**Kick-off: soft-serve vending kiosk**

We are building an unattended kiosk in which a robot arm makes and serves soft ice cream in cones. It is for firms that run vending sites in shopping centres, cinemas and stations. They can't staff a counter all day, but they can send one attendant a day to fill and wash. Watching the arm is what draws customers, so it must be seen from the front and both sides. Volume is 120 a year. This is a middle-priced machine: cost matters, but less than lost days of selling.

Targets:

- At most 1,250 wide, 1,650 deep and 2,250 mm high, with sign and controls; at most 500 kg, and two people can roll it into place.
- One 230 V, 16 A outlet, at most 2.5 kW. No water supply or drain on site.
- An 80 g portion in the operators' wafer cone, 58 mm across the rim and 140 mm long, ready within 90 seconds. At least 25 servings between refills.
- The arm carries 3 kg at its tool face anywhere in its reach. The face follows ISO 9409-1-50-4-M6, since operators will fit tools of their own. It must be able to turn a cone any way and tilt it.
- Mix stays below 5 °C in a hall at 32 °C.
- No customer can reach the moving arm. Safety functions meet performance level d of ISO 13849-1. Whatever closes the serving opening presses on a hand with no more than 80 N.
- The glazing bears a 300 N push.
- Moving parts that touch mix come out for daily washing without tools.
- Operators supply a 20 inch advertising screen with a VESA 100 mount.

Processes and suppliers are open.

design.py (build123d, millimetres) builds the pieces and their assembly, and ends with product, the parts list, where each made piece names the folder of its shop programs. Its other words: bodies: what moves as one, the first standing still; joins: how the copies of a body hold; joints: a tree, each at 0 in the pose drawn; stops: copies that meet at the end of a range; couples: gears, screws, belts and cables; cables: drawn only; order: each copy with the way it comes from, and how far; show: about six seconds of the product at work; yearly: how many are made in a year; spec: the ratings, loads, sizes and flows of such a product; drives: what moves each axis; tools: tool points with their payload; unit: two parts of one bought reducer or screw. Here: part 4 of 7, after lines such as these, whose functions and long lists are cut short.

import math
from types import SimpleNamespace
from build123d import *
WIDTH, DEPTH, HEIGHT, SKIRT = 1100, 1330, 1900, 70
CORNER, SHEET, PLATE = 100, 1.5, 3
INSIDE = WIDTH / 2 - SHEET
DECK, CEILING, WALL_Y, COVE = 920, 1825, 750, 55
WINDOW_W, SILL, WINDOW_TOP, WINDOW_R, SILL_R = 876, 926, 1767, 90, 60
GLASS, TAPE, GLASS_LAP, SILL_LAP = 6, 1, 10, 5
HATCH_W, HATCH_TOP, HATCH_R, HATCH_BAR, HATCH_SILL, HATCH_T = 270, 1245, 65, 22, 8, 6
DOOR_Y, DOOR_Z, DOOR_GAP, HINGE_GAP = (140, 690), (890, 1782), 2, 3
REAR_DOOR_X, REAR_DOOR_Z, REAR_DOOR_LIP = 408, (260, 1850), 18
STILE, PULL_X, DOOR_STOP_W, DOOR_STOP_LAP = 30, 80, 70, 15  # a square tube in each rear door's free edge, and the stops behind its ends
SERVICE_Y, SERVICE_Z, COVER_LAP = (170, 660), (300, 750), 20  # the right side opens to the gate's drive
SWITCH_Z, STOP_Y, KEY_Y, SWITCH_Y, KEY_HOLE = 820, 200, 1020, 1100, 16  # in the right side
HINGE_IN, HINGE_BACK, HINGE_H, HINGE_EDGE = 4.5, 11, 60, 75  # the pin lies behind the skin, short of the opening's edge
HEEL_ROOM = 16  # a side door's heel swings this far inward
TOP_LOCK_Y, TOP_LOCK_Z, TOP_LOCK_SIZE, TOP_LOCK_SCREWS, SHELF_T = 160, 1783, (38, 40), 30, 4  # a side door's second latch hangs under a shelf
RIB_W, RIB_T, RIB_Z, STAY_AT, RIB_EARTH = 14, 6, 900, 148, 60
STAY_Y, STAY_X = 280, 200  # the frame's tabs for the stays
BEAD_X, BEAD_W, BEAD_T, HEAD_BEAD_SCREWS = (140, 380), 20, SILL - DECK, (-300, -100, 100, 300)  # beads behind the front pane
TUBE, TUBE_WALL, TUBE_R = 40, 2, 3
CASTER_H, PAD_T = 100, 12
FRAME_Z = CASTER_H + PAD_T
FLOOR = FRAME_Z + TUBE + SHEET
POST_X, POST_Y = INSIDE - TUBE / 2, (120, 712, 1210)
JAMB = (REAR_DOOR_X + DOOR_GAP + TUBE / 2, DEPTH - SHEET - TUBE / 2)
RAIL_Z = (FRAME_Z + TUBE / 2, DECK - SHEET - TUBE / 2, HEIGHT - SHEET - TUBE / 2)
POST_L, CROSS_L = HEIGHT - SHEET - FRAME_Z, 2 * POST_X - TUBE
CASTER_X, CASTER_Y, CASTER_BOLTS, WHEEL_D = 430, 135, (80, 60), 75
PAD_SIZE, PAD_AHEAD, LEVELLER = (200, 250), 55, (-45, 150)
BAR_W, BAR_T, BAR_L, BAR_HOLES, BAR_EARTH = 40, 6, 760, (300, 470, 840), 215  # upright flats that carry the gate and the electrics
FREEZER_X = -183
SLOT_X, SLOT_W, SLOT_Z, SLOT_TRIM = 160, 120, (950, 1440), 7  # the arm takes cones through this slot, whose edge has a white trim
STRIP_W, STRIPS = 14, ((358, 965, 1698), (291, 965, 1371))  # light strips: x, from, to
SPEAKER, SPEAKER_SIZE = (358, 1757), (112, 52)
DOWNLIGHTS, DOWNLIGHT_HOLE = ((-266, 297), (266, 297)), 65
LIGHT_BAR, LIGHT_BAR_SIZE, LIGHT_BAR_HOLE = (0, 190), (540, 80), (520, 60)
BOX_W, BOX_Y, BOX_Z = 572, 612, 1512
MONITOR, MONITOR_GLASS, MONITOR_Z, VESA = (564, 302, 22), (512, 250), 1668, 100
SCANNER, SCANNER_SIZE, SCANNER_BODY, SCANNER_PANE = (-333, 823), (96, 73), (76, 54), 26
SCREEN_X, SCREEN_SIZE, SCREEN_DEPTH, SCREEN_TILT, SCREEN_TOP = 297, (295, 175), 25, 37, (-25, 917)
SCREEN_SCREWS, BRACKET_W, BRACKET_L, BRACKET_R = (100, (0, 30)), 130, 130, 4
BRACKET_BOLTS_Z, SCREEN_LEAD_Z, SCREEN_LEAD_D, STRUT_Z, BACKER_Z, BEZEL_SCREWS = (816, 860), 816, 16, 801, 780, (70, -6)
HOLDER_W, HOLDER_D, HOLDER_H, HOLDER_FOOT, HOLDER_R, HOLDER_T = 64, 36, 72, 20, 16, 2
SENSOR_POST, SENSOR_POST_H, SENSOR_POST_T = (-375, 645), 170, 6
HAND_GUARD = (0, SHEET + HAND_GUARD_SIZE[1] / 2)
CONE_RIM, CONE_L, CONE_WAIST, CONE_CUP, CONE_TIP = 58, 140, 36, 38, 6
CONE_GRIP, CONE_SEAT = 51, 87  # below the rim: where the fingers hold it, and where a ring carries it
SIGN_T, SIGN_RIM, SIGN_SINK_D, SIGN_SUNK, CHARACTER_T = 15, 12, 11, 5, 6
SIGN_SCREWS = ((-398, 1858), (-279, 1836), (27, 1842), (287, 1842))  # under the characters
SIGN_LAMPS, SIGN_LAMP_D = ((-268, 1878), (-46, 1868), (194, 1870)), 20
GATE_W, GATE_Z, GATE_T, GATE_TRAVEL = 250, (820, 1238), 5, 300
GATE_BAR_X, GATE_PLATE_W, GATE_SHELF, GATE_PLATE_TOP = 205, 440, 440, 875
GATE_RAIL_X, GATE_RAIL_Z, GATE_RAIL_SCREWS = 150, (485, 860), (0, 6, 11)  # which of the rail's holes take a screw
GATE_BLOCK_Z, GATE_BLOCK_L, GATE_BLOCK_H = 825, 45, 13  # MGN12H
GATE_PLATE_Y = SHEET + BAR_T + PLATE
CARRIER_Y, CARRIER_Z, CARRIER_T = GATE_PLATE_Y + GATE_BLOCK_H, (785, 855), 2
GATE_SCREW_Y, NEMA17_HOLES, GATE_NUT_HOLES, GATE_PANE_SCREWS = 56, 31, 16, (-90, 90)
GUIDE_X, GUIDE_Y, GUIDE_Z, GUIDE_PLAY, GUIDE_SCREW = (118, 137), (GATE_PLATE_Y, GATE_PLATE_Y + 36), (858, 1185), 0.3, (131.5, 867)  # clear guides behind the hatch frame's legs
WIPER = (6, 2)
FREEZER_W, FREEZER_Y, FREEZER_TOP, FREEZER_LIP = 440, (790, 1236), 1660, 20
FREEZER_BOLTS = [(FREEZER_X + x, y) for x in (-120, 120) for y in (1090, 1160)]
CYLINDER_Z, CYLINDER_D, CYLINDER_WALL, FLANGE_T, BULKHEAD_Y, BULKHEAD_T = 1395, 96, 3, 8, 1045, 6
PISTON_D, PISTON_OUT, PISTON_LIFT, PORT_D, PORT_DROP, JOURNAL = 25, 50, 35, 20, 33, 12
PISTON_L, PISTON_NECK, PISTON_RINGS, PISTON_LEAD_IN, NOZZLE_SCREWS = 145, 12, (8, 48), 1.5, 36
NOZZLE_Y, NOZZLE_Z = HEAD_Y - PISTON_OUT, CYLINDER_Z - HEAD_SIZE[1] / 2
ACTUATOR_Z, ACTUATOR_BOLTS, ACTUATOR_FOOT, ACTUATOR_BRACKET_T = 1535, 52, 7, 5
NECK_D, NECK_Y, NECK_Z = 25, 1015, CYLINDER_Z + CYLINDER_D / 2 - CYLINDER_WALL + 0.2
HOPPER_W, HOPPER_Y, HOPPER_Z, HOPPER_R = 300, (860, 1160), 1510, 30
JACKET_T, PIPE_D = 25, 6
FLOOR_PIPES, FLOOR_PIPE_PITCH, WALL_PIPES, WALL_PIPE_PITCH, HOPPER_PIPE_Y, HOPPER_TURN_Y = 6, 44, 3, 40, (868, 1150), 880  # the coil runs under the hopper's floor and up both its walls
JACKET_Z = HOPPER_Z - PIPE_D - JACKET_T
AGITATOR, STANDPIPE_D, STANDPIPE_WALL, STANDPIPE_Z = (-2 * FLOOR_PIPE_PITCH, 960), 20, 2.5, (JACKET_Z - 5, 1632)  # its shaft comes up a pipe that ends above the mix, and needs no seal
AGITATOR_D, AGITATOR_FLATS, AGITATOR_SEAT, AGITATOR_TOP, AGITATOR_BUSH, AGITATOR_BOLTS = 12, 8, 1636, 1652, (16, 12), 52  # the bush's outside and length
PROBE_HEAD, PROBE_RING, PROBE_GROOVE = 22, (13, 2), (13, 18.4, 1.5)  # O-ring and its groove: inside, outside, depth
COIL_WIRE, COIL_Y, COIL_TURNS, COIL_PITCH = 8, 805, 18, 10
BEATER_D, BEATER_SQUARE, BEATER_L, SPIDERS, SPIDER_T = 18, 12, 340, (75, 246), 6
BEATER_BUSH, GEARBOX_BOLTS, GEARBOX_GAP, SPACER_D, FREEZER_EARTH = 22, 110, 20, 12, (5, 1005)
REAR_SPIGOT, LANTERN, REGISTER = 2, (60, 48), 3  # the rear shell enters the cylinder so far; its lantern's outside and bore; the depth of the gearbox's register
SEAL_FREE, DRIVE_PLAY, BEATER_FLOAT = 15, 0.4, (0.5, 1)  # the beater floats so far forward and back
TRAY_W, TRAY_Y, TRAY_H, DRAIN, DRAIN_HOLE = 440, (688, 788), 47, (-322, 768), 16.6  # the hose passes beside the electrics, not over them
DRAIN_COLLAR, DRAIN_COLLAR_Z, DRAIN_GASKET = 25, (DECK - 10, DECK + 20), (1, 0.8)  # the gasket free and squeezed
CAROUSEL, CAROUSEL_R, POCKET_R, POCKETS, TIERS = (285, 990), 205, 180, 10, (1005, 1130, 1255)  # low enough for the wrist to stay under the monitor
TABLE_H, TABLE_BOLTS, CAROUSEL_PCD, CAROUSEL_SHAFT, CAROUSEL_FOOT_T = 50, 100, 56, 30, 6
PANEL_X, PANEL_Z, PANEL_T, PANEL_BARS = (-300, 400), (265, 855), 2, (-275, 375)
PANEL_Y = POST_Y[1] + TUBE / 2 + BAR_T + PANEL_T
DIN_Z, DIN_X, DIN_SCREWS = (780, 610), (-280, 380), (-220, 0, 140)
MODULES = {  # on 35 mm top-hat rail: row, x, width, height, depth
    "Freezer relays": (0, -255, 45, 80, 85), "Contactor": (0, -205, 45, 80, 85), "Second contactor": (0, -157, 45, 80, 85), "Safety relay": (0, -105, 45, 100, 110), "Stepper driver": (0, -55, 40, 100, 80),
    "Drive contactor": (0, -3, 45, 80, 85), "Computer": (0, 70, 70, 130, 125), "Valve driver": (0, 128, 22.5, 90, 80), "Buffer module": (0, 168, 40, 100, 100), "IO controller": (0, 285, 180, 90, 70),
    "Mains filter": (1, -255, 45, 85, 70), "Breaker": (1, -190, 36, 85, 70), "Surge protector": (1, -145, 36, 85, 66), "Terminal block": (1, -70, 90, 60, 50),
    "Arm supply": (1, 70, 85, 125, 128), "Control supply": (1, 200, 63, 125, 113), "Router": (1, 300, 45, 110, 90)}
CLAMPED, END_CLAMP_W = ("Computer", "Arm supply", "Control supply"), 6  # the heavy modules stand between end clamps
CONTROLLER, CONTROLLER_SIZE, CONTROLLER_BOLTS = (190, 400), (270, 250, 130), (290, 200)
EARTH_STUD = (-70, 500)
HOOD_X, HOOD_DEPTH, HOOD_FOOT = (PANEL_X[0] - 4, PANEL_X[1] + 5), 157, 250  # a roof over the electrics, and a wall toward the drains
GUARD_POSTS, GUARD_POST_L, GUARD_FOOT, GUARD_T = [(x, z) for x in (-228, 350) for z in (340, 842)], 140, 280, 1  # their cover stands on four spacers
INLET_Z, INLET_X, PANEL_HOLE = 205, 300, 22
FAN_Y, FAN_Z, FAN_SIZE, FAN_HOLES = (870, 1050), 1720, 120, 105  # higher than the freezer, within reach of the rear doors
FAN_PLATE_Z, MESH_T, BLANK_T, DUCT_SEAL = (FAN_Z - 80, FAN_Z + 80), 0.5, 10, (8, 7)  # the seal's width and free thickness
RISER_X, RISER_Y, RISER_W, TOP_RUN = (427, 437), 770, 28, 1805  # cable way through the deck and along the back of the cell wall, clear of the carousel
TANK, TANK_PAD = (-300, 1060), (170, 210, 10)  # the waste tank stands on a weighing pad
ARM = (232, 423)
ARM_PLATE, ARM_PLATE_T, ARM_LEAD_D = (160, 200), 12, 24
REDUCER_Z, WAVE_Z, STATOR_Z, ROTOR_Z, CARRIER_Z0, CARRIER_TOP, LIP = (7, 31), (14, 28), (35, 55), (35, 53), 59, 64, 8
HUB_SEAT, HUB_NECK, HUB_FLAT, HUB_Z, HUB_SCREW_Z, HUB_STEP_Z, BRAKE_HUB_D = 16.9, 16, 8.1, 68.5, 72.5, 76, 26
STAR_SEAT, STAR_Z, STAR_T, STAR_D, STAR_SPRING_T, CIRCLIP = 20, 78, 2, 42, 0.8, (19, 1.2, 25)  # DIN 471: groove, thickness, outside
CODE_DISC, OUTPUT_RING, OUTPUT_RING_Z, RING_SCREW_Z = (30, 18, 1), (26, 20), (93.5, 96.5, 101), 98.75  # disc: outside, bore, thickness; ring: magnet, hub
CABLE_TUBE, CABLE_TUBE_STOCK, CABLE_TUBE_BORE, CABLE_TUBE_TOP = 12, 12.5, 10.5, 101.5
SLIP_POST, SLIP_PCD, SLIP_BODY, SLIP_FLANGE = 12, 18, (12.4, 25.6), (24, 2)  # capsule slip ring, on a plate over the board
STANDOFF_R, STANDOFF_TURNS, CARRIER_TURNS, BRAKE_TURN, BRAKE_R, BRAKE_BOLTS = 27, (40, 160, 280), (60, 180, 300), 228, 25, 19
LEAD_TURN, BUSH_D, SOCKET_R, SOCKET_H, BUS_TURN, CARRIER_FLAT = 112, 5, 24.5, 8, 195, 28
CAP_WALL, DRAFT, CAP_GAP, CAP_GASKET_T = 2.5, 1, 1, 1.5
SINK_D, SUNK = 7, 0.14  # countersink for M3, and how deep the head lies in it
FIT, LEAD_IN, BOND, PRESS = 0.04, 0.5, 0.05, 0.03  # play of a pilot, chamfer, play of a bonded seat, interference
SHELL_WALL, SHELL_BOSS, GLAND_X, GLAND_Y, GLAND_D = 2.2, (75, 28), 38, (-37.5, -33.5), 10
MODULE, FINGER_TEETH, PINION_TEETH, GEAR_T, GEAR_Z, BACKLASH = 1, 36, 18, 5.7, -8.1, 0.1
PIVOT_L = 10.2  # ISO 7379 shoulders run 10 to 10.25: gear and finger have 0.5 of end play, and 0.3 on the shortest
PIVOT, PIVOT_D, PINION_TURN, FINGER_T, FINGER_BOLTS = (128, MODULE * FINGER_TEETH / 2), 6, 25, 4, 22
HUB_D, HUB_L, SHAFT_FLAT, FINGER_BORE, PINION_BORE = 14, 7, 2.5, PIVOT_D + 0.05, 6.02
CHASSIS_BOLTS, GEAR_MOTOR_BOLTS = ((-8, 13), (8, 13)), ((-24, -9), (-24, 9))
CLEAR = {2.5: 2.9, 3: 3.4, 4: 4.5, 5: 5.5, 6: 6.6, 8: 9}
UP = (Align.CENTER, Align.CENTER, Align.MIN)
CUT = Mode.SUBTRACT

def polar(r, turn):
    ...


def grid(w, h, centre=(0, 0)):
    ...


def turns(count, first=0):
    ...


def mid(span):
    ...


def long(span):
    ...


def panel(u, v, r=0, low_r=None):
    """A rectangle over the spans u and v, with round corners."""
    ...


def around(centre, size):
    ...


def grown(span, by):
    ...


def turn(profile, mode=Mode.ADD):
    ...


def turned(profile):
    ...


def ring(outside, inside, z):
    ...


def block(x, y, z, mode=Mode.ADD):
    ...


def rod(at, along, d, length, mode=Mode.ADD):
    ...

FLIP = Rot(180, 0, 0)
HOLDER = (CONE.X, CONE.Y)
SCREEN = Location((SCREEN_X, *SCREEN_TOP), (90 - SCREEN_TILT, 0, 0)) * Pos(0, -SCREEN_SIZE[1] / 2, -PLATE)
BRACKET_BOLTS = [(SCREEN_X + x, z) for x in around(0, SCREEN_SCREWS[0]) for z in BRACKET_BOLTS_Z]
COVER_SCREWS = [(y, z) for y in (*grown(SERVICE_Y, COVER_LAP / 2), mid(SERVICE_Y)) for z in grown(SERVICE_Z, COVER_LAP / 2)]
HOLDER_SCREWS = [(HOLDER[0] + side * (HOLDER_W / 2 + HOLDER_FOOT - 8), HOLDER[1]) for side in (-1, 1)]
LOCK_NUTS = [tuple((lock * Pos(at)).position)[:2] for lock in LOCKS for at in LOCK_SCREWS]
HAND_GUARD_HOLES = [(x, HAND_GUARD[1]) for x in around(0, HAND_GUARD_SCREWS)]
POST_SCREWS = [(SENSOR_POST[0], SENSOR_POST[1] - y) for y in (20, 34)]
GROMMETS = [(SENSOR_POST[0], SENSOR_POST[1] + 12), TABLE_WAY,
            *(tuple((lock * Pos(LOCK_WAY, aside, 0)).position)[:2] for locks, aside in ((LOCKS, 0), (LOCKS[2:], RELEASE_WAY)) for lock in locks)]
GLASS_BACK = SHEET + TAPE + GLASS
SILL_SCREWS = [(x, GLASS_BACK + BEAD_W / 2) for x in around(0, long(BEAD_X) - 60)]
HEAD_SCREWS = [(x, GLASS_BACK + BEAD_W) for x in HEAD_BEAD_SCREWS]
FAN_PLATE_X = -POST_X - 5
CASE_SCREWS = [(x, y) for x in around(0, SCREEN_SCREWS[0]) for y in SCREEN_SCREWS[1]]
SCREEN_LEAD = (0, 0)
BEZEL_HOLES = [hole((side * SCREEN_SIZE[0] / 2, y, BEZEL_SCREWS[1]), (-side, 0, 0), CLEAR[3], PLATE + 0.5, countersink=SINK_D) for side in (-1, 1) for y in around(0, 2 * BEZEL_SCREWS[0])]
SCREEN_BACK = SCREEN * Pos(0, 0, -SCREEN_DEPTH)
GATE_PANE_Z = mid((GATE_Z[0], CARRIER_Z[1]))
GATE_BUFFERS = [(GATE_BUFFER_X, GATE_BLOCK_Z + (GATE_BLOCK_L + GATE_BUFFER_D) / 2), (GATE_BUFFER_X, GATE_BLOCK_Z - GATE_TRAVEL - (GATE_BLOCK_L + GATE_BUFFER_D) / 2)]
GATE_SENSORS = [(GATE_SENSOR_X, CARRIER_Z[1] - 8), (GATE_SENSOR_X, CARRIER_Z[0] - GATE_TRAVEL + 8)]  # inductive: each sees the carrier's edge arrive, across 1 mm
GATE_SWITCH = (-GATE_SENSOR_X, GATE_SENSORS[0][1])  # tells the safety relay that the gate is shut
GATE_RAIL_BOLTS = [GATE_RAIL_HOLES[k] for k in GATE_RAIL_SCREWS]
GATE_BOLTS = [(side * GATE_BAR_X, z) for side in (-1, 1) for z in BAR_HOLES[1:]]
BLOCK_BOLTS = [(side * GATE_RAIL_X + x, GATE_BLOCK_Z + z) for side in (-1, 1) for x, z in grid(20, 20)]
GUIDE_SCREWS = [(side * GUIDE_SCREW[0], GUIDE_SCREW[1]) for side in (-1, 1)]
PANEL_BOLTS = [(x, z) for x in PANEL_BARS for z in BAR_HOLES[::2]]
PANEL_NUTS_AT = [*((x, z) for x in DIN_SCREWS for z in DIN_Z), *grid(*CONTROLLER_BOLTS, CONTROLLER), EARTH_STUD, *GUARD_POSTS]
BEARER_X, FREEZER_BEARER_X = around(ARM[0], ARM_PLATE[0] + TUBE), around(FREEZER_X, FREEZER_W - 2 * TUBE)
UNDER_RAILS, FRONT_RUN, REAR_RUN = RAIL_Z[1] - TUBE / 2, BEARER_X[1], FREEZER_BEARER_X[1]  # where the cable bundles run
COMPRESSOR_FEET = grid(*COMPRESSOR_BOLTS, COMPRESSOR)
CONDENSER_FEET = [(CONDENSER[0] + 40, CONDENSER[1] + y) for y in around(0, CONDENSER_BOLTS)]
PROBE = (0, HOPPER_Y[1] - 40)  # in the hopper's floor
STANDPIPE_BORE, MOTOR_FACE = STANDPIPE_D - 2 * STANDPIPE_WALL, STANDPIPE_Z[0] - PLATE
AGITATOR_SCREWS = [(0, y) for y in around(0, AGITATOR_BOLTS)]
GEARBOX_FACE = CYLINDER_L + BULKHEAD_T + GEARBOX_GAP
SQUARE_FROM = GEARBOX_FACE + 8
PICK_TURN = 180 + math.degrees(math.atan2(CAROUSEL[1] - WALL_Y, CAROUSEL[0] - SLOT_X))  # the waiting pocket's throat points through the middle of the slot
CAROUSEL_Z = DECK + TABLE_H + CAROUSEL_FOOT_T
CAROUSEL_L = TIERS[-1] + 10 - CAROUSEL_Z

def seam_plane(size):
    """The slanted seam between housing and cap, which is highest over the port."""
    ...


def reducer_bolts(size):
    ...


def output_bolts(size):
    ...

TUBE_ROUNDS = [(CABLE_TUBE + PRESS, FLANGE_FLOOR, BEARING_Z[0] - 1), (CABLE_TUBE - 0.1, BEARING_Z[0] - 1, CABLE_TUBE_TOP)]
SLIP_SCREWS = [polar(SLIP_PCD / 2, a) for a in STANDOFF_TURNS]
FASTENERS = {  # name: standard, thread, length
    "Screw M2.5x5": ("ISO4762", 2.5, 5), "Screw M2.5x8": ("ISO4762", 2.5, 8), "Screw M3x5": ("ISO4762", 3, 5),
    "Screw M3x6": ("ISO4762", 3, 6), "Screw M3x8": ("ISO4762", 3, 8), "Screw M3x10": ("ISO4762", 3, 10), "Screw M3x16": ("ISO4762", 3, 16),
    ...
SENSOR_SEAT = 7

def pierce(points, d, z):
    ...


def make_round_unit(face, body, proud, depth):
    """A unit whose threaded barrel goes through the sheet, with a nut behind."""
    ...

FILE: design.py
def make_lid_knob():
    return turned([(5, 0), (14, 0), (14, 12), (32, 16), (32, 24, 3), (0, 24), (0, 10), (5, 10)])


def make_level_probe():
    inside, outside, depth = PROBE_GROOVE
    with BuildPart() as part:
        add(make_round_unit(PROBE_HEAD, 12, 20, 30))
        turn(ring(outside, inside, (0, depth)), CUT)
    return part.part


def make_agitator_motor():
    with BuildPart() as part:
        rod((0, 0, 0), (0, 0, -1), 37, 65)
        extrude(panel(around(0, 30), around(0, AGITATOR_BOLTS + 14), 6), -PLATE)
        rod((0, 0, 0), (0, 0, 1), STANDPIPE_BORE - 0.1, 2)
        rod((0, 0, 2), (0, 0, -1), 6.1, 12, CUT)
        pierce(AGITATOR_SCREWS, CLEAR[4], (-PLATE, 0))
    return part.part


def make_agitator_drive():
    with BuildPart() as part:
        turn([(0, -9.9), (6, -9.9), (6, 18, 0.5), (0, 18)])
        block((SHAFT_FLAT, 3), around(0, 6), (6, 18), CUT)
    return part.part


def make_beater_motor():
    """Worm gearbox size 40 with its motor hanging below; z along the output, +y down."""
    with BuildPart() as part:
        extrude(panel(around(0, GEARBOX_BOLTS + 24), around(0, GEARBOX_BOLTS + 24), 10), 14)
        extrude(panel((-50, 72), around(0, 110), 20), 105)
        rod((40, 55, 70), (0, 1, 0), 80, 25)
        rod((40, 80, 70), (0, 1, 0), 130, 200)
        block((10, 70), (110, 190), (120, 160))
        rod((0, 0, 0), (0, 0, 1), LANTERN[0], REGISTER, CUT)
        rod((0, 0, 0), (0, 0, 1), 30.1, 80, CUT)
        rod((0, 0, 20), (0, 0, 1), 36.1, 60, CUT)
        pierce(grid(GEARBOX_BOLTS, GEARBOX_BOLTS), 6, (0, 14))
    return part.part


def make_beater_drive():
    """Its socket turns the beater by the flats, and has play all round: the door and the bush alone guide the shaft."""
    mouth, socket = BEATER_D + DRIVE_PLAY, 15 + DRIVE_PLAY
    shoulder, floor = (z - GEARBOX_FACE + BEATER_FLOAT[1] for z in (SQUARE_FROM, BEATER_L))
    with BuildPart() as part:
        turn([(mouth, 1, 1), (30, 1), (30, 20.1), (36, 20.1), (36, 79.9), (0, 79.9), (0, floor), (socket, floor), (socket, shoulder + 0.5), (mouth, shoulder + 0.5)])
        for side in (-1, 1):
            block(around(0, 14), sorted((side * (BEATER_SQUARE + DRIVE_PLAY) / 2, side * 9)), (shoulder + 7, floor + 1))
    return part.part


ACTUATOR_PIN = NOZZLE_Z + PISTON_L - 10


def make_valve_actuator():
    with BuildPart() as part:
        extrude(panel(around(0, ACTUATOR_BOLTS + 16), around(0, 40), 6), ACTUATOR_FOOT)
        rod((0, 0, 0), (0, 0, 1), 36, 165)
        extrude(Plane.XY.offset(70) * panel(around(0, 36), (0, 54), 17), 95)
        rod((0, 0, 0), (0, 0, -1), 24, ACTUATOR_Z - ACTUATOR_PIN - 20 - PISTON_LIFT)
        rod((0, 0, -20), (0, 0, 1), 12.1, 100, CUT)
        pierce([(x, 0) for x in around(0, ACTUATOR_BOLTS)], CLEAR[5], (0, ACTUATOR_FOOT))
    return part.part


def make_valve_rod():
    """It ends in a fork that is open to the front: with the pin out, the piston leaves with the door."""
    with BuildPart() as part:
        turn([(0, -8), (20, -8, 1), (20, 20), (12, 20), (12, 95), (0, 95)])
        block(around(0, PISTON_NECK + 0.4), around(0, 20), (-8, 10.5), CUT)
        rod((-10, 0, 0), (1, 0, 0), 5.1, 20, CUT)
    return part.part


def make_release_pin():
    """The pin lies along -z; its spring clip snaps round the rod, above the fork."""
    with BuildPart() as part:
        with BuildSketch(Plane.YZ.offset(12)):
            with Locations((0, -10)):
                Circle(10.6)
                Circle(10, mode=CUT)
            add(panel(around(0, 24), (-24, -13.4)), mode=CUT)
        extrude(amount=7)
        block((-4, 19), around(0, 5), (0, 0.6))
        turn([(0, -22), (5, -22, 0.5), (5, 0), (8, 0), (8, 3, 0.5), (0, 3)])
    return part.part


def make_table_base():
    with BuildPart() as part:
        extrude(panel(around(0, TABLE_BOLTS + 20), around(0, TABLE_BOLTS + 20), 8), 6)
        rod((0, 0, 0), (0, 0, 1), 100, TABLE_H - 12)
        block((0, 125), around(0, 42), (0, 42 - 4))
        rod((0, 0, 20), (0, 0, 1), 50.1, TABLE_H, CUT)
        pierce(grid(TABLE_BOLTS, TABLE_BOLTS), CLEAR[5], (0, 6))
    return part.part


TABLE_TAPS = [polar(CAROUSEL_PCD / 2, a) for a in turns(4)]


def make_table_top():
    with BuildPart() as part:
        turn([(0, 20.05), (50, 20.05), (50, TABLE_H - 11.9), (80, TABLE_H - 11.9), (80, TABLE_H), (0, TABLE_H)])
        pierce(TABLE_TAPS, 5, (TABLE_H - 9, TABLE_H))
    return part.part


def make_cone():
    return turned([(0, -CONE_L), (CONE_TIP, -CONE_L), (CONE_WAIST, -CONE_CUP), (CONE_RIM - 10, 6 - CONE_CUP), (CONE_RIM, 0), (CONE_RIM - 4, 0), (CONE_RIM - 13, 8 - CONE_CUP),
                   (CONE_WAIST - 4, 1.5 - CONE_CUP), (CONE_TIP - 3, 3 - CONE_L), (0, 3 - CONE_L)])


def make_swirl():
    with BuildPart() as part:
        turn([(0, -10), (CONE_RIM - 8, -10), (CONE_RIM - 4.2, 0), (0, 0)])
        turn([(0, 0), (44, 0), (30, 28), (9, 46), (1, 56), (0, 56)])
        for r, z, rope in ((22, 9, 9), (16, 22, 8.5), (9.5, 34, 7.5)):
            with Locations((0, 0, z)):
                Torus(r, rope)
    return part.part


SEAL_Z = REDUCER_Z[1] - 3


def make_flexspline(size):
    """The reducer's fixed part: flexspline and the outer ring of the crossed roller bearing."""
    low, top = REDUCER_Z
    with BuildPart() as part:
        turn([(size.output + 0.1, low), (size.reducer - FIT, low), (size.reducer - FIT, top), (26, top), (26, top - 2), (size.wave + 0.4, top - 2), (size.wave + 0.4, WAVE_Z[0] - 2),
              (size.wave + 2, WAVE_Z[0] - 2), (size.wave + 2, top - 3), (size.output + 0.1, top - 3)])
        turn(ring(size.reducer, size.reducer - 1.6, around(SEAL_Z, 1.4)), CUT)
        pierce(reducer_bolts(size), CLEAR[3], REDUCER_Z)
    return part.part


def make_circular_spline(size):
    """The reducer's output: circular spline and the inner ring of the crossed roller bearing."""
    with BuildPart() as part:
        turn(ring(size.output, size.wave + 2.4, (REDUCER_Z[0], REDUCER_Z[1] - 3.05)))
        pierce(output_bolts(size), 3, (REDUCER_Z[0], REDUCER_Z[0] + 8))
    return part.part


def make_brake_solenoid():
    with BuildPart() as part:
        block((-8, 6), around(0, 13), (0, 12))
        block((-3, 3), around(0, BRAKE_BOLTS + 6), (0, 3.5))
        rod((-6, 0, 12), (0, 0, 1), 3, 1.5)  # its pin, drawn in by the coil
        pierce([(0, y) for y in around(0, BRAKE_BOLTS)], CLEAR[2.5], (0, 3.5))
    return part.part


def make_slip_ring():
    with BuildPart() as part:
        turn([(5.1, 0), (SLIP_FLANGE[0], 0), SLIP_FLANGE, (SLIP_BODY[0], SLIP_FLANGE[1]), SLIP_BODY, (0, SLIP_BODY[1]), (0, 10.1), (5.1, 10.1)])
        pierce(SLIP_SCREWS, CLEAR[2.5], (0, SLIP_FLANGE[1]))
    return part.part


SLIP_SLEEVE = 10


def make_slip_ring_rotor():
    """With the soft sleeve by which the cable tube turns it."""
    sleeve = CABLE_TUBE_BORE + 0.4
    return turned([(0, -SLIP_SLEEVE), (sleeve, -SLIP_SLEEVE, 0.5), (sleeve, -0.1), (5, -0.1), (5, 10), (0, 10)])


def make_cap_gasket(size):
    """The cap squeezes it by a third."""
    with BuildPart() as part:
        turn(ring(size.d - 1, size.d - 5, grown(size.seam, 5)))
        split(bisect_by=seam_plane(size), keep=Keep.TOP)
        split(bisect_by=seam_plane(size).offset(CAP_GASKET_T), keep=Keep.BOTTOM)
    return part.part


def make_brake_spring():
    return turned(ring(BRAKE_HUB_D, STAR_SEAT + 0.2, (-0.2, STAR_SPRING_T)))


def make_circlip():
    groove, thick, outside = CIRCLIP
    with BuildPart() as part:
        turn(ring(outside, groove, (0, thick)))
        block((0, outside), around(0, 2), (0, thick), CUT)
    return part.part


def make_output_ring():
    (magnet, hub), (low, step_, top) = OUTPUT_RING, OUTPUT_RING_Z
    bore = TUBE_ROUNDS[1][0] + FIT
    with BuildPart() as part:
        turn([(bore, low), (magnet, low), (magnet, step_), (hub, step_), (hub, top), (bore, top)])
        rod((0, 0, RING_SCREW_Z), (1, 0, 0), 3, hub, CUT)
    return part.part


def make_board_socket(poles):
    with BuildPart() as part:
        Box(5, 2.5 * poles + 1, SOCKET_H, align=UP)
        block((2.5, 3.3), around(0, 4), (3, SOCKET_H))  # the plug's latch, which keys it
    return part.part


def make_gripper_motor():
    with BuildPart() as part:
        extrude(panel((-30, 11), around(0, 28), 4), 14)
        rod((-30, 0, 8.5), (-1, 0, 0), 16, 44)
        rod((0, 0, 0), (0, 0, 1), 6.1, 10, CUT)
        pierce(GEAR_MOTOR_BOLTS, 3, (0, 6))
    return part.part


def make_gripper_shaft():
    with BuildPart() as part:
        turn([(0, -HUB_L), (6, -HUB_L, 0.5), (6, 19, 0.5), (0, 19)])
        block((SHAFT_FLAT, 3), around(0, 6), (-HUB_L, GEAR_T), CUT)
    return part.part


def make_shoulder_screw():
    return turned([(0, -19.7), (5, -19.7, 0.4), (5, -PIVOT_L), (PIVOT_D, -PIVOT_L), (PIVOT_D, 0), (10, 0), (10, 4.5, 0.4), (0, 4.5)])


def make_tool_socket():
    return turned([(0, -6), (8, -6), (8, 0), (10, 0), (10, 14), (6, 24), (0, 24)])


def make_gripper_gland():
    seat = long(GLAND_Y)
    return turned([(4, -seat - 3), (14, -seat - 3), (14, -seat), (GLAND_D - 0.2, -seat), (GLAND_D - 0.2, 0), (15, 0), (15, 6), (10, 10), (4, 10)])


def make_hopper_jacket():
    x, y, floor = around(0, HOPPER_W + 2 * PIPE_D), grown(HOPPER_Y, SHEET), (JACKET_Z, JACKET_Z + JACKET_T)
    with BuildPart() as part:
        block(grown(x, JACKET_T), grown(y, JACKET_T), (JACKET_Z, FREEZER_TOP - SHEET))
        block(x, y, (floor[1], FREEZER_TOP), CUT)
        for at, d in (((0, NECK_Y), NECK_D + 1), (AGITATOR, STANDPIPE_D + 1), (PROBE, 30)):  # a socket spanner reaches the probe's nut
            pierce([at], d, floor)
        pierce([(at, HOPPER_PIPE_Y[0]) for at in around(0, HOPPER_W + PIPE_D)], PIPE_D + 1, floor)
    return part.part


def make_insulation():
    """From the freezer's front to the bulkhead; z = 0 is the evaporator's start."""
    coil, length = CYLINDER_D + 2 * COIL_WIRE + 0.1, COIL_TURNS * COIL_PITCH + COIL_WIRE
    front, back = FREEZER_Y[0] + SHEET - COIL_Y, BULKHEAD_Y - COIL_Y
    with BuildPart() as part:
        turn([(CYLINDER_D, front), (coil + 24, front), (coil + 24, back), (CYLINDER_D, back), (CYLINDER_D, length), (coil, length), (coil, 0), (CYLINDER_D, 0)])
        for z in (COIL_WIRE, length - COIL_WIRE):  # the two pipes
            rod((0, 0, z), (0, 1, 0), COIL_WIRE + 0.5, coil, CUT)
        rod((0, 0, NECK_Y - COIL_Y), (0, -1, 0), NECK_D, coil, CUT)
    return part.part


# ---------------------------------------------------------------- Where each copy stands, in the order of assembly
PLACES, BODIES, JOINS, GROUPS, STEPS = {}, {"cabinet": []}, [], [], []
X, Y, Z = Vector(1, 0, 0), Vector(0, 1, 0), Vector(0, 0, 1)


def listed(v):
    return [round(c, 4) for c in v]


def axis_of(place):
    return Plane(place).z_dir


def facing(at, way, x_dir=None):
    return Plane(at, x_dir=x_dir, z_dir=way).location


def copy(piece, place, body="cabinet", **joins):
    """Enters one copy. joins: the kind of join, and the copies that it is joined to."""
    PLACES.setdefault(piece, []).append(place)
    name = f"{piece}-{len(PLACES[piece])}"
    BODIES.setdefault(body, []).append(name)
    JOINS.extend([name, other, kind] for kind, others in joins.items() for other in ([others] if isinstance(others, str) else others))
    return name


def step(steps, names, way=Z, travel=40, then=(), **more):
    """then: the further moves by which it would leave the cabinet."""
    names = [names] if isinstance(names, str) else list(names)
    if then:
        more = {"path": [listed(move) for move in (Vector(way) * travel, *then)]}
    steps.append({"put": names, **(more or {"from": listed(way), "travel": travel})} if steps else {"put": names})
    return names[0] if len(names) == 1 else names


def put(steps, piece, place, way=Z, travel=40, body="cabinet", then=(), **joins):
    return step(steps, copy(piece, place, body, **joins), way, travel, then)


def fasten(steps, piece, places, body="cabinet", way=1, then=(), **joins):
    """Screws, nuts and clip-in units, each along its own axis."""
    ways = {}
    for place in places:
        ways.setdefault(tuple(listed(axis_of(place) * way)), []).append(copy(piece, place, body, **joins))
    for along, names in ways.items():
        step(steps, names, along, FASTENERS[piece][2] + 5 if piece in FASTENERS else 60, then)
    return sum(ways.values(), [])


def group(name):
    GROUPS.append({"group": name, "steps": []})
    return GROUPS[-1]["steps"]


def finish(steps, name, way=Z, travel=40, **more):
    """Puts in a group that was built aside."""
    GROUPS.sort(key=lambda g: (0 if g.get("done") else 1 if g["group"] == name else 2))
    next(g for g in GROUPS if g["group"] == name)["done"] = True
    step(steps, "@" + name, way, travel, **more)


def on(place, points, z=0, flip=False):
    return [place * Pos(x, y, z) * (FLIP if flip else Location()) for x, y in points]


def upright(y, way, points):
    """Places on an upright sheet at y, their z toward the front (-1) or the back (1)."""
    return [facing((x, y, z), Y * way, X * -way) for x, z in points]


def fit_round(steps, pieces, place, thread, then=(), travel=60, nut_then=()):
    """A unit with a threaded barrel, and its nut behind the sheet."""
    step(steps, [copy(piece, place) for piece in pieces], axis_of(place), travel, then)
    put(steps, f"Panel nut M{thread}", place * Pos(0, 0, -SHEET) * FLIP, -axis_of(place), travel, then=nut_then)


def earth(steps, place, body="cabinet", holder="Button screw M4x6"):
    """A ring terminal on bare metal, under a toothed washer and a screw or nut of its own."""
    for piece, z in (("Earth lug", 0), ("Toothed washer", 1), (holder, 1.5)):
        put(steps, piece, place * Pos(0, 0, z), axis_of(place), 15, body)
    return place


BY_REAR, BY_FRONT, BY_LEFT, BY_RIGHT = Y * DEPTH, Y * -DEPTH, X * -WIDTH, X * WIDTH

# Cabinet: MIG-welded frame, stitch-welded sheets, coated as one
posts, rails = {}, {}
for side in (-1, 1):
    for k, y in enumerate(POST_Y):
        posts[side, k] = copy("Post", Pos(side * POST_X, y, FRAME_Z))


def fit_frame():
    step(STEPS, posts[-1, 0])
    for level, z in enumerate(RAIL_Z):
        for k, y in enumerate(POST_Y):
            rails[level, k] = copy("Cross rail", facing((-CROSS_L / 2, y, z), X, Y), weld=[posts[-1, k], posts[1, k]])
        for side in (-1, 1):
            for k, piece in enumerate(("Front rail", "Rear rail")):
                rails[level, side, k] = copy(piece, facing((side * (POST_X - HEEL_ROOM * ((level, k) == (1, 0))), POST_Y[k] + TUBE / 2, z), Y, X), weld=[posts[side, k], posts[side, k + 1]])
    step(STEPS, rails[0, 0], X, 60)
    step(STEPS, posts[1, 0], X, 60)
    for k in (0, 1):
        step(STEPS, [rails[0, side, k] for side in (-1, 1)], Y, 60)
        step(STEPS, [posts[side, k + 1] for side in (-1, 1)], Y, 60)
        step(STEPS, rails[0, k + 1], Y, 60)


def fit_level(level):
    step(STEPS, [rails[level, k] for k in range(3)], Z, HEIGHT + 50 - RAIL_Z[level])
    step(STEPS, [rails[level, side, k] for side in (-1, 1) for k in (0, 1)], Z, HEIGHT + 50 - RAIL_Z[level])


fit_frame()
CASTERS = [(side, back, Location((side * CASTER_X, DEPTH - CASTER_Y if back else CASTER_Y, CASTER_H), (0, 0, 180 * back))) for back in (0, 1) for side in (-1, 1)]
for side, back, place in CASTERS:
    turned_over = Pos(0, 0, PAD_T) * Rot(0, 180, 0) if (side < 0) != bool(back) else Location()
    put(STEPS, "Caster pad", place * turned_over, -Z, 30, weld=[rails[0, 2 * back], rails[0, side, back]])
floor = put(STEPS, "Floor", Pos(0, 0, FLOOR - SHEET), Z, HEIGHT, weld=[rails[0, k] for k in range(3)])
jambs = {side: put(STEPS, "Post", Pos(side * JAMB[0], JAMB[1], FRAME_Z), Y, 60) for side in (-1, 1)}
fit_level(1)
bearers = [put(STEPS, "Front rail", facing((x, POST_Y[0] + TUBE / 2, RAIL_Z[1]), Y, X), Z, 60, weld=[rails[1, 0], rails[1, 1]]) for x in BEARER_X]
freezer_bearers = [put(STEPS, "Rear rail", facing((x, POST_Y[1] + TUBE / 2, RAIL_Z[1]), Y, X), Z, 60, weld=[rails[1, 1], rails[1, 2]]) for x in FREEZER_BEARER_X]
arm_plate = put(STEPS, "Arm plate", Pos(*ARM, DECK - SHEET - ARM_PLATE_T), Z, 30, weld=bearers)
panel_bars = [put(STEPS, "Mount bar", Pos(x, PANEL_Y - PANEL_T, 0), Y, 30, weld=[floor, rails[1, 1]]) for x in PANEL_BARS]
hood = put(STEPS, "Drip hood", Location(), Y, DEPTH, weld=[*panel_bars, freezer_bearers[1]])
decking = group("deck")
deck = put(decking, "Deck", Pos(0, 0, DECK - SHEET), weld=[rails[1, k] for k in range(3)])
fasten(decking, "Clinch nut M5", on(Location(), [*FREEZER_BOLTS, *grid(TABLE_BOLTS, TABLE_BOLTS, CAROUSEL)], DECK - SHEET, flip=True), press=deck)
fasten(decking, "Clinch nut M4", on(Location(), LOCK_NUTS, DECK - SHEET, flip=True), press=deck)
put(decking, "Drain collar", Pos(*DRAIN, DRAIN_COLLAR_Z[0]), Z, 30, weld=deck)
finish(STEPS, "deck", Z, HEIGHT - DECK + 20)
FANS = [facing((FAN_PLATE_X + PANEL_T, y, FAN_Z), X, Y) for y in FAN_Y]
fanning = group("fan plate")
fan_plate = put(fanning, "Fan plate", Location(), weld=[posts[-1, 1], posts[-1, 2]])
fasten(fanning, "Clinch nut M4", [nut for place in FANS for nut in on(place, grid(FAN_HOLES, FAN_HOLES), -PANEL_T, flip=True)], press=fan_plate)
finish(STEPS, "fan plate", -X, 60)
SIDE_STAYS = {side: Location((side * (INSIDE - HEEL_ROOM), STAY_Y, RIB_Z), (0, 0, -90 * side)) for side in (-1, 1)}
TOP_LOCKS = {side: facing((side * INSIDE, TOP_LOCK_Y, TOP_LOCK_Z), -Z, X * -side) for side in (-1, 1)}
REAR_STAYS = {side: Pos(side * STAY_X, POST_Y[2] + TUBE / 2, RIB_Z) for side in (-1, 1)}
for side in (-1, 1):
    put(STEPS, "Weld tab", SIDE_STAYS[side], X * side, 30, weld=rails[1, side, 0])
    put(STEPS, "Weld tab", REAR_STAYS[side], Y, 30, weld=rails[1, 2])
    put(STEPS, "Latch shelf", TOP_LOCKS[side], X * side, 50, weld=posts[side, 0])
put(STEPS, "Air duct", Location(), Z, 30, weld=deck)
liner = put(STEPS, "Cell liner", Location(), Z, HEIGHT - DECK + 20, weld=deck)
box = put(STEPS, "Monitor box", Location(), -Y, 60, weld=liner)
put(STEPS, "Box bottom", Pos(0, 0, BOX_Z), -Z, 30, weld=box)
ceiling = put(STEPS, "Ceiling", Pos(0, 0, CEILING), Z, 100, weld=liner)
fit_level(2)
fronting = group("front")
front = put(fronting, "Front skin", Location(), weld=[floor, deck, ceiling])
fasten(fronting, "Clinch nut M5", upright(SHEET, 1, SIGN_SCREWS), press=front)
for x in around(0, 2 * GATE_BAR_X):
    put(fronting, "Mount bar", Pos(x, SHEET + BAR_T, 0), Y, 40, weld=[front, floor])
put(fronting, "Screen backer", Pos(0, SHEET + PLATE, 0), Y, 40, weld=[front, deck])
finish(STEPS, "front", -Y, 130)
rearing = group("rear")
rear = put(rearing, "Rear skin", Location((0, DEPTH, 0), (0, 0, 180)), weld=list(jambs.values()))
for z, way in zip(REAR_DOOR_Z, (-1, 1)):
    put(rearing, "Door stop", facing((0, DEPTH - SHEET, z), Z * way, X * -way), -Y, 40, weld=rear)
finish(STEPS, "rear", Y, 130)
sides = {-1: put(STEPS, "Side skin", Pos(-WIDTH / 2, 0, 0), -X, 30, weld=[front, rear, posts[-1, 1]])}


def on_right(points, x=WIDTH / 2):
    return [facing((x, y, z), X, Y) for y, z in points]


siding = group("right side")
sides[1] = put(siding, "Right skin", Pos(INSIDE, 0, 0), weld=[front, rear, posts[1, 1]])
fasten(siding, "Clinch nut M4", [place * FLIP for place in on_right(COVER_SCREWS, INSIDE)], press=sides[1])
finish(STEPS, "right side", X, 30)
put(STEPS, "Roof", Pos(0, 0, HEIGHT - SHEET), Z, 30, weld=[front, rear, *sides.values(), *jambs.values()])
mesh = step(STEPS, copy("Insect mesh", Pos(-INSIDE, 0, 0), glue=sides[-1]), in_place="wound")
put(STEPS, "Louvre blank", Pos(MESH_T - INSIDE, 0, 0), X, 200, then=[BY_REAR], glue=mesh)

# Doors: z is the hinge pin, x runs along the door, y into the cabinet
DOORS = {f"{name} door": SimpleNamespace(side=side, rear=False, z=DOOR_Z, stay=SIDE_STAYS[side], post=posts[side, 1], skin=sides[side], lock=k,
                                         frame=facing((side * (INSIDE - HINGE_IN), DOOR_Y[1] - HINGE_BACK, mid(DOOR_Z)), Z * -side, -Y)) for k, (name, side) in enumerate((("left", -1), ("right", 1)))}
DOORS |= {f"rear {name} door": SimpleNamespace(side=side, rear=True, z=REAR_DOOR_Z, stay=REAR_STAYS[side], post=jambs[side], skin=rear, lock=k + 2,
                                               frame=facing((side * (REAR_DOOR_X - HINGE_BACK), DEPTH - SHEET - HINGE_IN, mid(REAR_DOOR_Z)), Z * side, X * -side)) for k, (name, side) in enumerate((("left", -1), ("right", 1)))}
for name, door in DOORS.items():
    door.out = -Plane(door.frame).y_dir
for side, back, place in CASTERS:
    wheel = place * Pos(0, -20, WHEEL_D / 2 - CASTER_H) * Rot(0, 90, 0)
    step(STEPS, [copy("Caster fork", place), copy("Caster wheel", wheel)], -Z, 30)
    fasten(STEPS, "Caster bolt", on(place, grid(*CASTER_BOLTS), -3, flip=True))
    foot = Pos(side * (CASTER_X + LEVELLER[0]), (place * Pos(*LEVELLER)).position.Y, 0)
    levelling = group(f"foot {side} {back}")
    put(levelling, "Levelling foot", foot)
    put(levelling, "Lock nut M12", foot * Pos(0, 0, CASTER_H) * FLIP, Z, 50)
    finish(STEPS, f"foot {side} {back}", -Z, 50)

# Glazing: the front pane stands on two blocks; tape seals it to the skin, and beads at sill and head hold it there
for x in around(0, WINDOW_W / 2 + HATCH_W / 2):
    put(STEPS, "Setting block", Pos(x, SHEET + TAPE, DECK), Z, 40, then=[BY_FRONT], glue=deck)
glazing = group("front glazing")
pane = put(glazing, "Front pane", Pos(0, SHEET + TAPE + GLASS, 0))
tape = put(glazing, "Window tape", Pos(0, SHEET + TAPE, 0), -Y, 10, glue=[pane, front])
finish(STEPS, "front glazing", turn={"at": [0, SHEET + TAPE + GLASS, SILL - SILL_LAP], "axis": listed(X), "angle": -20}, path=[listed(Y * 170), listed(BY_RIGHT)])
for side in (-1, 1):
    bead = Pos(side * mid(BEAD_X), 0, DECK)
    put(STEPS, "Sill bead", bead, Z, 100, then=[Y * 200, X * side * WIDTH])
    fasten(STEPS, "Long tapping screw", on(bead, SILL_SCREWS, BEAD_T))
beading = group("head bead")
head_bead = put(beading, "Head bead", Location())
for x in HEAD_BEAD_SCREWS:
    put(beading, "Setting block", facing((x, GLASS_BACK, WINDOW_TOP + 1), Y, -X), -Y, 10, glue=head_bead)
finish(STEPS, "head bead", Y, 220, then=[Z * -200, BY_RIGHT])
fasten(STEPS, "Tapping screw", on(Location(), HEAD_SCREWS, CEILING - PLATE, flip=True), then=[Z * -200, Y * 220, BY_RIGHT])
fit_round(STEPS, ["Holder sensor"], Pos(*HOLDER, DECK), 12, [BY_FRONT], nut_then=[BY_REAR])
put(STEPS, "Hand guard", Pos(*HAND_GUARD, DECK), Z, 30, then=[Y * 200, Z * 100, BY_LEFT])
fasten(STEPS, "Screw M3x6", on(Location(), HAND_GUARD_HOLES, DECK - SHEET, flip=True), then=[Z * -400, Y * 400, BY_RIGHT])

# Gate
gate = group("gate drive")
put(gate, "Gate plate", Location())
gate_blocks = []
for x in around(0, 2 * GATE_RAIL_X):
    rail = facing((x, GATE_PLATE_Y, 0), Y, -X)
    gate_blocks.append(copy("Gate block", rail * Pos(0, GATE_BLOCK_Z, 0), "gate"))
    step(gate, [copy("Gate rail", rail), gate_blocks[-1]], Y, 30)
    fasten(gate, "Screw M3x8", on(rail, [(0, z) for z in GATE_RAIL_BOLTS], 3.5))
gate_buffers = fasten(gate, "Gate buffer", upright(GATE_PLATE_Y, 1, GATE_BUFFERS))
for piece, place in zip(("Gate sensor", "Gate sensor", "Gate switch"), upright(GATE_PLATE_Y, 1, [*GATE_SENSORS, GATE_SWITCH])):
    put(gate, piece, place, Y, 30)
    fasten(gate, "Screw M3x10", on(place, [(0, -9), (0, 9)], SENSOR_SEAT))
put(gate, "Gate carrier", Location(), Y, 60, "gate")
fasten(gate, "Screw M3x5", upright(CARRIER_Y + CARRIER_T, 1, BLOCK_BOLTS), "gate")
GATE_MOTOR = Pos(0, GATE_SCREW_Y, GATE_SHELF)
step(gate, [copy("Gate motor", GATE_MOTOR), copy("Gate screw", GATE_MOTOR, "gate screw"), copy("Gate nut", Pos(0, GATE_SCREW_Y, CARRIER_Z[0]), "gate")], Y, 70)
fasten(gate, "Screw M3x6", on(GATE_MOTOR, grid(NEMA17_HOLES, NEMA17_HOLES), PLATE))
fasten(gate, "Screw M3x6", on(Pos(0, GATE_SCREW_Y, CARRIER_Z[0]), [(x, 0) for x in around(0, GATE_NUT_HOLES)], CARRIER_T), "gate")
finish(STEPS, "gate drive", Y, DEPTH)
fasten(STEPS, "Screw M5x8", upright(GATE_PLATE_Y, 1, GATE_BOLTS))
for piece, side in (("Left guide", -1), ("Right guide", 1)):
    put(STEPS, piece, Pos(side * mid(GUIDE_X), 0, 0), Z, 100, then=[Y * 200, X * side * WIDTH])
fasten(STEPS, "Screw M4x40", upright(GUIDE_Y[1], 1, GUIDE_SCREWS))
pane_steps = group("gate pane")
gate_pane = put(pane_steps, "Gate pane", Pos(0, CARRIER_Y, 0), body="gate")
fasten(pane_steps, "Pane insert", upright(CARRIER_Y, 1, [(x, GATE_PANE_Z) for x in GATE_PANE_SCREWS]), "gate", press=gate_pane)

finish(STEPS, "gate pane", Z, GUIDE_Z[1] - GATE_Z[0] + 10, then=[Y * 200, BY_RIGHT])
for y in around(CARRIER_Y - GATE_T / 2, GATE_T + WIPER[0]):  # drips stay out of the drive
    put(STEPS, "Slot wiper", Pos(0, y, DECK), Z, 340, glue=deck)
fasten(STEPS, "Button screw M4x6", upright(CARRIER_Y + CARRIER_T, 1, [(x, GATE_PANE_Z) for x in GATE_PANE_SCREWS]), "gate")
framing = group("hatch frame")
hatch_frame = put(framing, "Hatch frame", Pos(0, SHEET, 0), glue=tape)
put(framing, "Soft header", Location(), Y, 20, glue=hatch_frame)
finish(STEPS, "hatch frame", -Y, 40)

# Ordering screen, scanner and sign
wedge = group("screen bracket")
bracket = put(wedge, "Screen bracket", Location())
for place in upright(-PLATE, 1, BRACKET_BOLTS):
    put(wedge, "Mounting stud", place, -Y, 17, then=[X * BRACKET_W], press=bracket)
for place in on(SCREEN_BACK, CASE_SCREWS, -PLATE, flip=True):
    put(wedge, "Clinch nut M4", place, axis_of(place), 3, then=[X * math.copysign(BRACKET_W, place.position.X - SCREEN_X)], press=bracket)
put(wedge, "Screen strut", Pos(SCREEN_X, 0, STRUT_Z), X, BRACKET_W + 10, weld=bracket)
finish(STEPS, "screen bracket", -Y, 30)
fasten(STEPS, "Nut M5", upright(SHEET + PLATE, 1, BRACKET_BOLTS))
put(STEPS, "Screen case", SCREEN, axis_of(SCREEN), 30)
fasten(STEPS, "Button screw M4x8", on(SCREEN_BACK, CASE_SCREWS, PLATE))
for piece, place in (("Skin grommet", *upright(-PLATE, -1, [(SCREEN_X, SCREEN_LEAD_Z)])), ("Case grommet", SCREEN_BACK * Pos(*SCREEN_LEAD, PLATE))):
    step(STEPS, copy(piece, place), in_place="opened")
step(STEPS, [copy("Touch panel", SCREEN), copy("Touch display", SCREEN * Pos(0, 0, PLATE))], axis_of(SCREEN), 30)
fasten(STEPS, "Countersunk M3x8", [SCREEN * facing(Vector(h["at"]) + Vector(h["along"]) * SUNK, -Vector(h["along"])) for h in BEZEL_HOLES])
fasten(STEPS, "Scanner", upright(0, -1, [SCANNER]), snap=front)
sign = put(STEPS, "Sign board", Location(), -Y, 30)
fasten(STEPS, "Button screw M5x16", upright(SIGN_SUNK - SIGN_T, -1, SIGN_SCREWS))
fasten(STEPS, "Sign lamp", upright(0, -1, SIGN_LAMPS), glue=sign)
for piece in ("Left character", "Middle character", "Right character"):  # on foam tape, which is peeled off to reach lamps and screws
    put(STEPS, piece, Pos(0, -SIGN_T, 0), -Y, 20, glue=sign)

# Electrics
panel_steps = group("electrics")
electrical_plate = put(panel_steps, "Electrical plate", Pos(0, PANEL_Y, 0))
fasten(panel_steps, "Clinch nut M4", upright(PANEL_Y - PANEL_T, -1, PANEL_NUTS_AT), press=electrical_plate)
din_rails = [put(panel_steps, "DIN rail", Pos(0, PANEL_Y, z), Y, 20) for z in DIN_Z]
fasten(panel_steps, "Button screw M4x6", upright(PANEL_Y + 1, 1, [(x, z) for x in DIN_SCREWS for z in DIN_Z]))
for name, (row, x, width, *_) in MODULES.items():
    for at in around(x, width + END_CLAMP_W) * (name in CLAMPED):
        put(panel_steps, "End clamp", Pos(at, PANEL_Y, DIN_Z[row]), X, DIN_X[1] + 10 - at, clamp=din_rails[row])
    put(panel_steps, name, Pos(x, PANEL_Y, DIN_Z[row]), Y, 20, snap=din_rails[row])
put(panel_steps, "Arm controller", *upright(PANEL_Y, 1, [CONTROLLER]), Y, 20)
fasten(panel_steps, "Button screw M4x6", upright(PANEL_Y + 2, 1, grid(*CONTROLLER_BOLTS, CONTROLLER)))
earth(panel_steps, *upright(PANEL_Y, 1, [EARTH_STUD]))
finish(STEPS, "electrics", Y, 100, then=[Z * DOOR_STOP_LAP, BY_REAR])
fasten(STEPS, "Screw M5x8", upright(PANEL_Y, 1, PANEL_BOLTS))
FRAME_EARTH = earth(STEPS, *upright(PANEL_Y - PANEL_T, 1, [(PANEL_BARS[1], BAR_EARTH)]))
fasten(STEPS, "Cover spacer", upright(PANEL_Y, 1, GUARD_POSTS), then=[BY_REAR])
put(STEPS, "Electrics cover", Pos(0, PANEL_Y + GUARD_POST_L, 0), Y, DEPTH)
fasten(STEPS, "Button screw M4x6", upright(PANEL_Y + GUARD_POST_L + GUARD_T, 1, GUARD_POSTS))
fasten(STEPS, "Mains inlet", upright(DEPTH, 1, [(INLET_X, INLET_Z)]), snap=rear)
STOP_PIECES = ("Stop switch", "Stop button")
for pieces, y, thread in ((["Main switch"], SWITCH_Y, PANEL_HOLE), (["Key cylinder"], KEY_Y, KEY_HOLE)):
    fit_round(STEPS, pieces, *on_right([(y, SWITCH_Z)]), thread, nut_then=[X * -150, BY_REAR])
fit_round(STEPS, STOP_PIECES, *on_right([(STOP_Y, SWITCH_Z)]), PANEL_HOLE, nut_then=[Z * -300, Y * 100, BY_RIGHT])
for place in FANS:
    put(STEPS, "Fan", place, X, 300, then=[BY_REAR])
    fasten(STEPS, "Screw M4x30", on(place, grid(FAN_HOLES, FAN_HOLES), 25), then=[X * 300, BY_REAR])
tank_pad = put(STEPS, "Tank switch", Pos(*TANK, FLOOR), Z, 150, then=[BY_REAR], glue=floor)
put(STEPS, "Waste tank", Pos(*TANK, FLOOR + TANK_PAD[2]), Z, 150, then=[BY_REAR], rests=tank_pad)

# Saddles for the cables: under the frame, up the back of the cell wall and along its top, and on the right rear post; for the drip hose, outside the hood
for x, y, along, rail in [*((x, POST_Y[0], X, rails[1, 0]) for x in (-350, -100, 150)), *((FRONT_RUN, y, Y, bearers[1]) for y in (260, 470, 640))]:
    put(STEPS, "Cable saddle", facing((x, y, UNDER_RAILS), -Z, along), -Z, 350, then=[Y * (mid(SERVICE_Y) - y), BY_RIGHT], glue=rail)
for y in (930, 1150):
    put(STEPS, "Cable saddle", facing((REAR_RUN, y, UNDER_RAILS), -Z, Y), -Z, 30, then=[BY_REAR], glue=freezer_bearers[1])
for x, z, along in [*((mid(RISER_X), z, Z) for z in range(1000, 1700, 220)), *((x, TOP_RUN, X) for x in (-330, -40, 150, 340))]:
    put(STEPS, "Cable saddle", facing((x, WALL_Y + SHEET, z), Y, along), Y, 100, then=[X * -x, BY_REAR], glue=liner)
for z in (300, 650):
    put(STEPS, "Cable saddle", facing((POST_X, POST_Y[2] - TUBE / 2, z), -Y, Z), -Y, 30, then=[X * -300, BY_REAR], glue=posts[1, 2])
HOSE_KNEE, HOSE_FALL = 790, 80  # below its knee the hose falls at 45 degrees
for y, z, along in ((DRAIN[1], HOSE_KNEE + 50, Z), (DRAIN[1] + HOSE_FALL, HOSE_KNEE - HOSE_FALL, Y - Z)):
    put(STEPS, "Cable saddle", facing((HOOD_X[0], y, z), -X, along), -X, 30, then=[BY_REAR], glue=hood)
put(STEPS, "Service cover", Pos(WIDTH / 2, 0, 0), X, 30)
fasten(STEPS, "Button screw M4x6", on_right(COVER_SCREWS, WIDTH / 2 + SHEET))

# Cell
for place in on(Location(), GROMMETS, DECK):
    step(STEPS, copy("Grommet", place), in_place="opened")
step(STEPS, copy("Riser edging", Pos(0, RISER_Y, DECK)), in_place="wound")
step(STEPS, copy("Slot trim", Pos(SLOT_X, WALL_Y, 0)), in_place="wound")
fasten(STEPS, "Downlight", on(Location(), DOWNLIGHTS, CEILING, flip=True), then=[Z * -100, BY_RIGHT], snap=ceiling)
fasten(STEPS, "Light bar", on(Location(), [LIGHT_BAR], CEILING, flip=True), then=[Z * -100, Y * 60, BY_RIGHT], snap=ceiling)
fasten(STEPS, "Speaker", upright(WALL_Y, -1, [SPEAKER]), then=[Z * -150, Y * -200, BY_RIGHT], snap=liner)
for piece, (x, *z) in zip(("Long light strip", "Short light strip"), STRIPS):
    fasten(STEPS, piece, upright(WALL_Y, -1, [(x, mid(z))]), way=-1, glue=liner)
SHOWING = upright(BOX_Y, -1, [(FREEZER_X, MONITOR_Z)])[0]
step(STEPS, [copy("Monitor", SHOWING), copy("Monitor display", SHOWING * Pos(0, 0, MONITOR[2]))], -Y, 40, [Z * -200, BY_LEFT])
fasten(STEPS, "Button screw M4x10", on(SHOWING, grid(VESA, VESA), -SHEET, flip=True), then=[BY_REAR])
put(STEPS, "Cone holder", Pos(*HOLDER, DECK), Z, 60, then=[Y * 150, BY_RIGHT])
put(STEPS, "Sensor post", Pos(*SENSOR_POST, DECK), Z, 30)
fasten(STEPS, "Tapping screw", on(Location(), HOLDER_SCREWS, DECK + HOLDER_T), then=[Y * 150, Z * 100, BY_RIGHT])
fasten(STEPS, "Long tapping screw", on(Location(), POST_SCREWS, DECK + SENSOR_POST_T))
CONE_SENSOR = upright(SENSOR_POST[1] - SENSOR_POST_T, -1, [(SENSOR_POST[0], DECK + SENSOR_POST_H + 21)])[0]
put(STEPS, "Cone sensor", CONE_SENSOR, -Y, 30)
fasten(STEPS, "Screw M3x10", on(CONE_SENSOR, [(0, -11), (0, 11)], SENSOR_SEAT), then=[Y * -20, BY_LEFT])

# Carousel
TABLE = Pos(*CAROUSEL, DECK)
TURNING = TABLE * Rot(0, 0, PICK_TURN)
step(STEPS, [copy("Table base", TABLE), copy("Table top", TURNING, "carousel")], Z, 30, [X * -100, BY_REAR])
fasten(STEPS, "Screw M5x12", on(TABLE, grid(TABLE_BOLTS, TABLE_BOLTS), 6), then=[Z * 50, BY_REAR])
rack = group("cone rack")
rack_foot = put(rack, "Carousel foot", TURNING * Pos(0, 0, TABLE_H), body="carousel")
rack_shaft = put(rack, "Carousel shaft", TURNING * Pos(0, 0, CAROUSEL_Z - DECK), Z, 20, "carousel", weld=rack_foot)
LEVELS = [TURNING * Rot(0, 0, k % 2 * 90) * Pos(0, 0, z - DECK) for k, z in enumerate(TIERS)]  # a quarter turn is 2.5 pockets: each tier's tips hang between the rims below
discs = [put(rack, "Carousel disc", level, Z, TIERS[-1] + 30 - level.position.Z, "carousel", weld=rack_shaft) for level in LEVELS]
for disc, level in zip(discs, LEVELS):
    for a in turns(POCKETS):
        place = level * Rot(0, 0, a) * Pos(POCKET_R, 0, CONE_SEAT)
        put(rack, "Cone", place, Z, 25, "carousel", [Plane(place).x_dir * 100], rests=disc)
finish(STEPS, "cone rack", Z, 20, then=[X * -100, BY_REAR])
fasten(STEPS, "Screw M5x12", on(TURNING, TABLE_TAPS, CAROUSEL_Z - DECK), "carousel", then=[Z * (CAROUSEL_L + CONE_L), BY_REAR])

# Freezer: a TIG-welded stainless chassis with the cylinder and the hopper in it
MIDDLE = Pos(FREEZER_X, 0, 0)
freezer = group("freezer")
base = put(freezer, "Freezer base", Pos(0, 0, DECK))
fasten(freezer, "Mounting stud", on(Location(), CONDENSER_FEET, DECK), way=-1, press=base)
fasten(freezer, "Compressor stud", on(Location(), COMPRESSOR_FEET, DECK), way=-1, press=base)
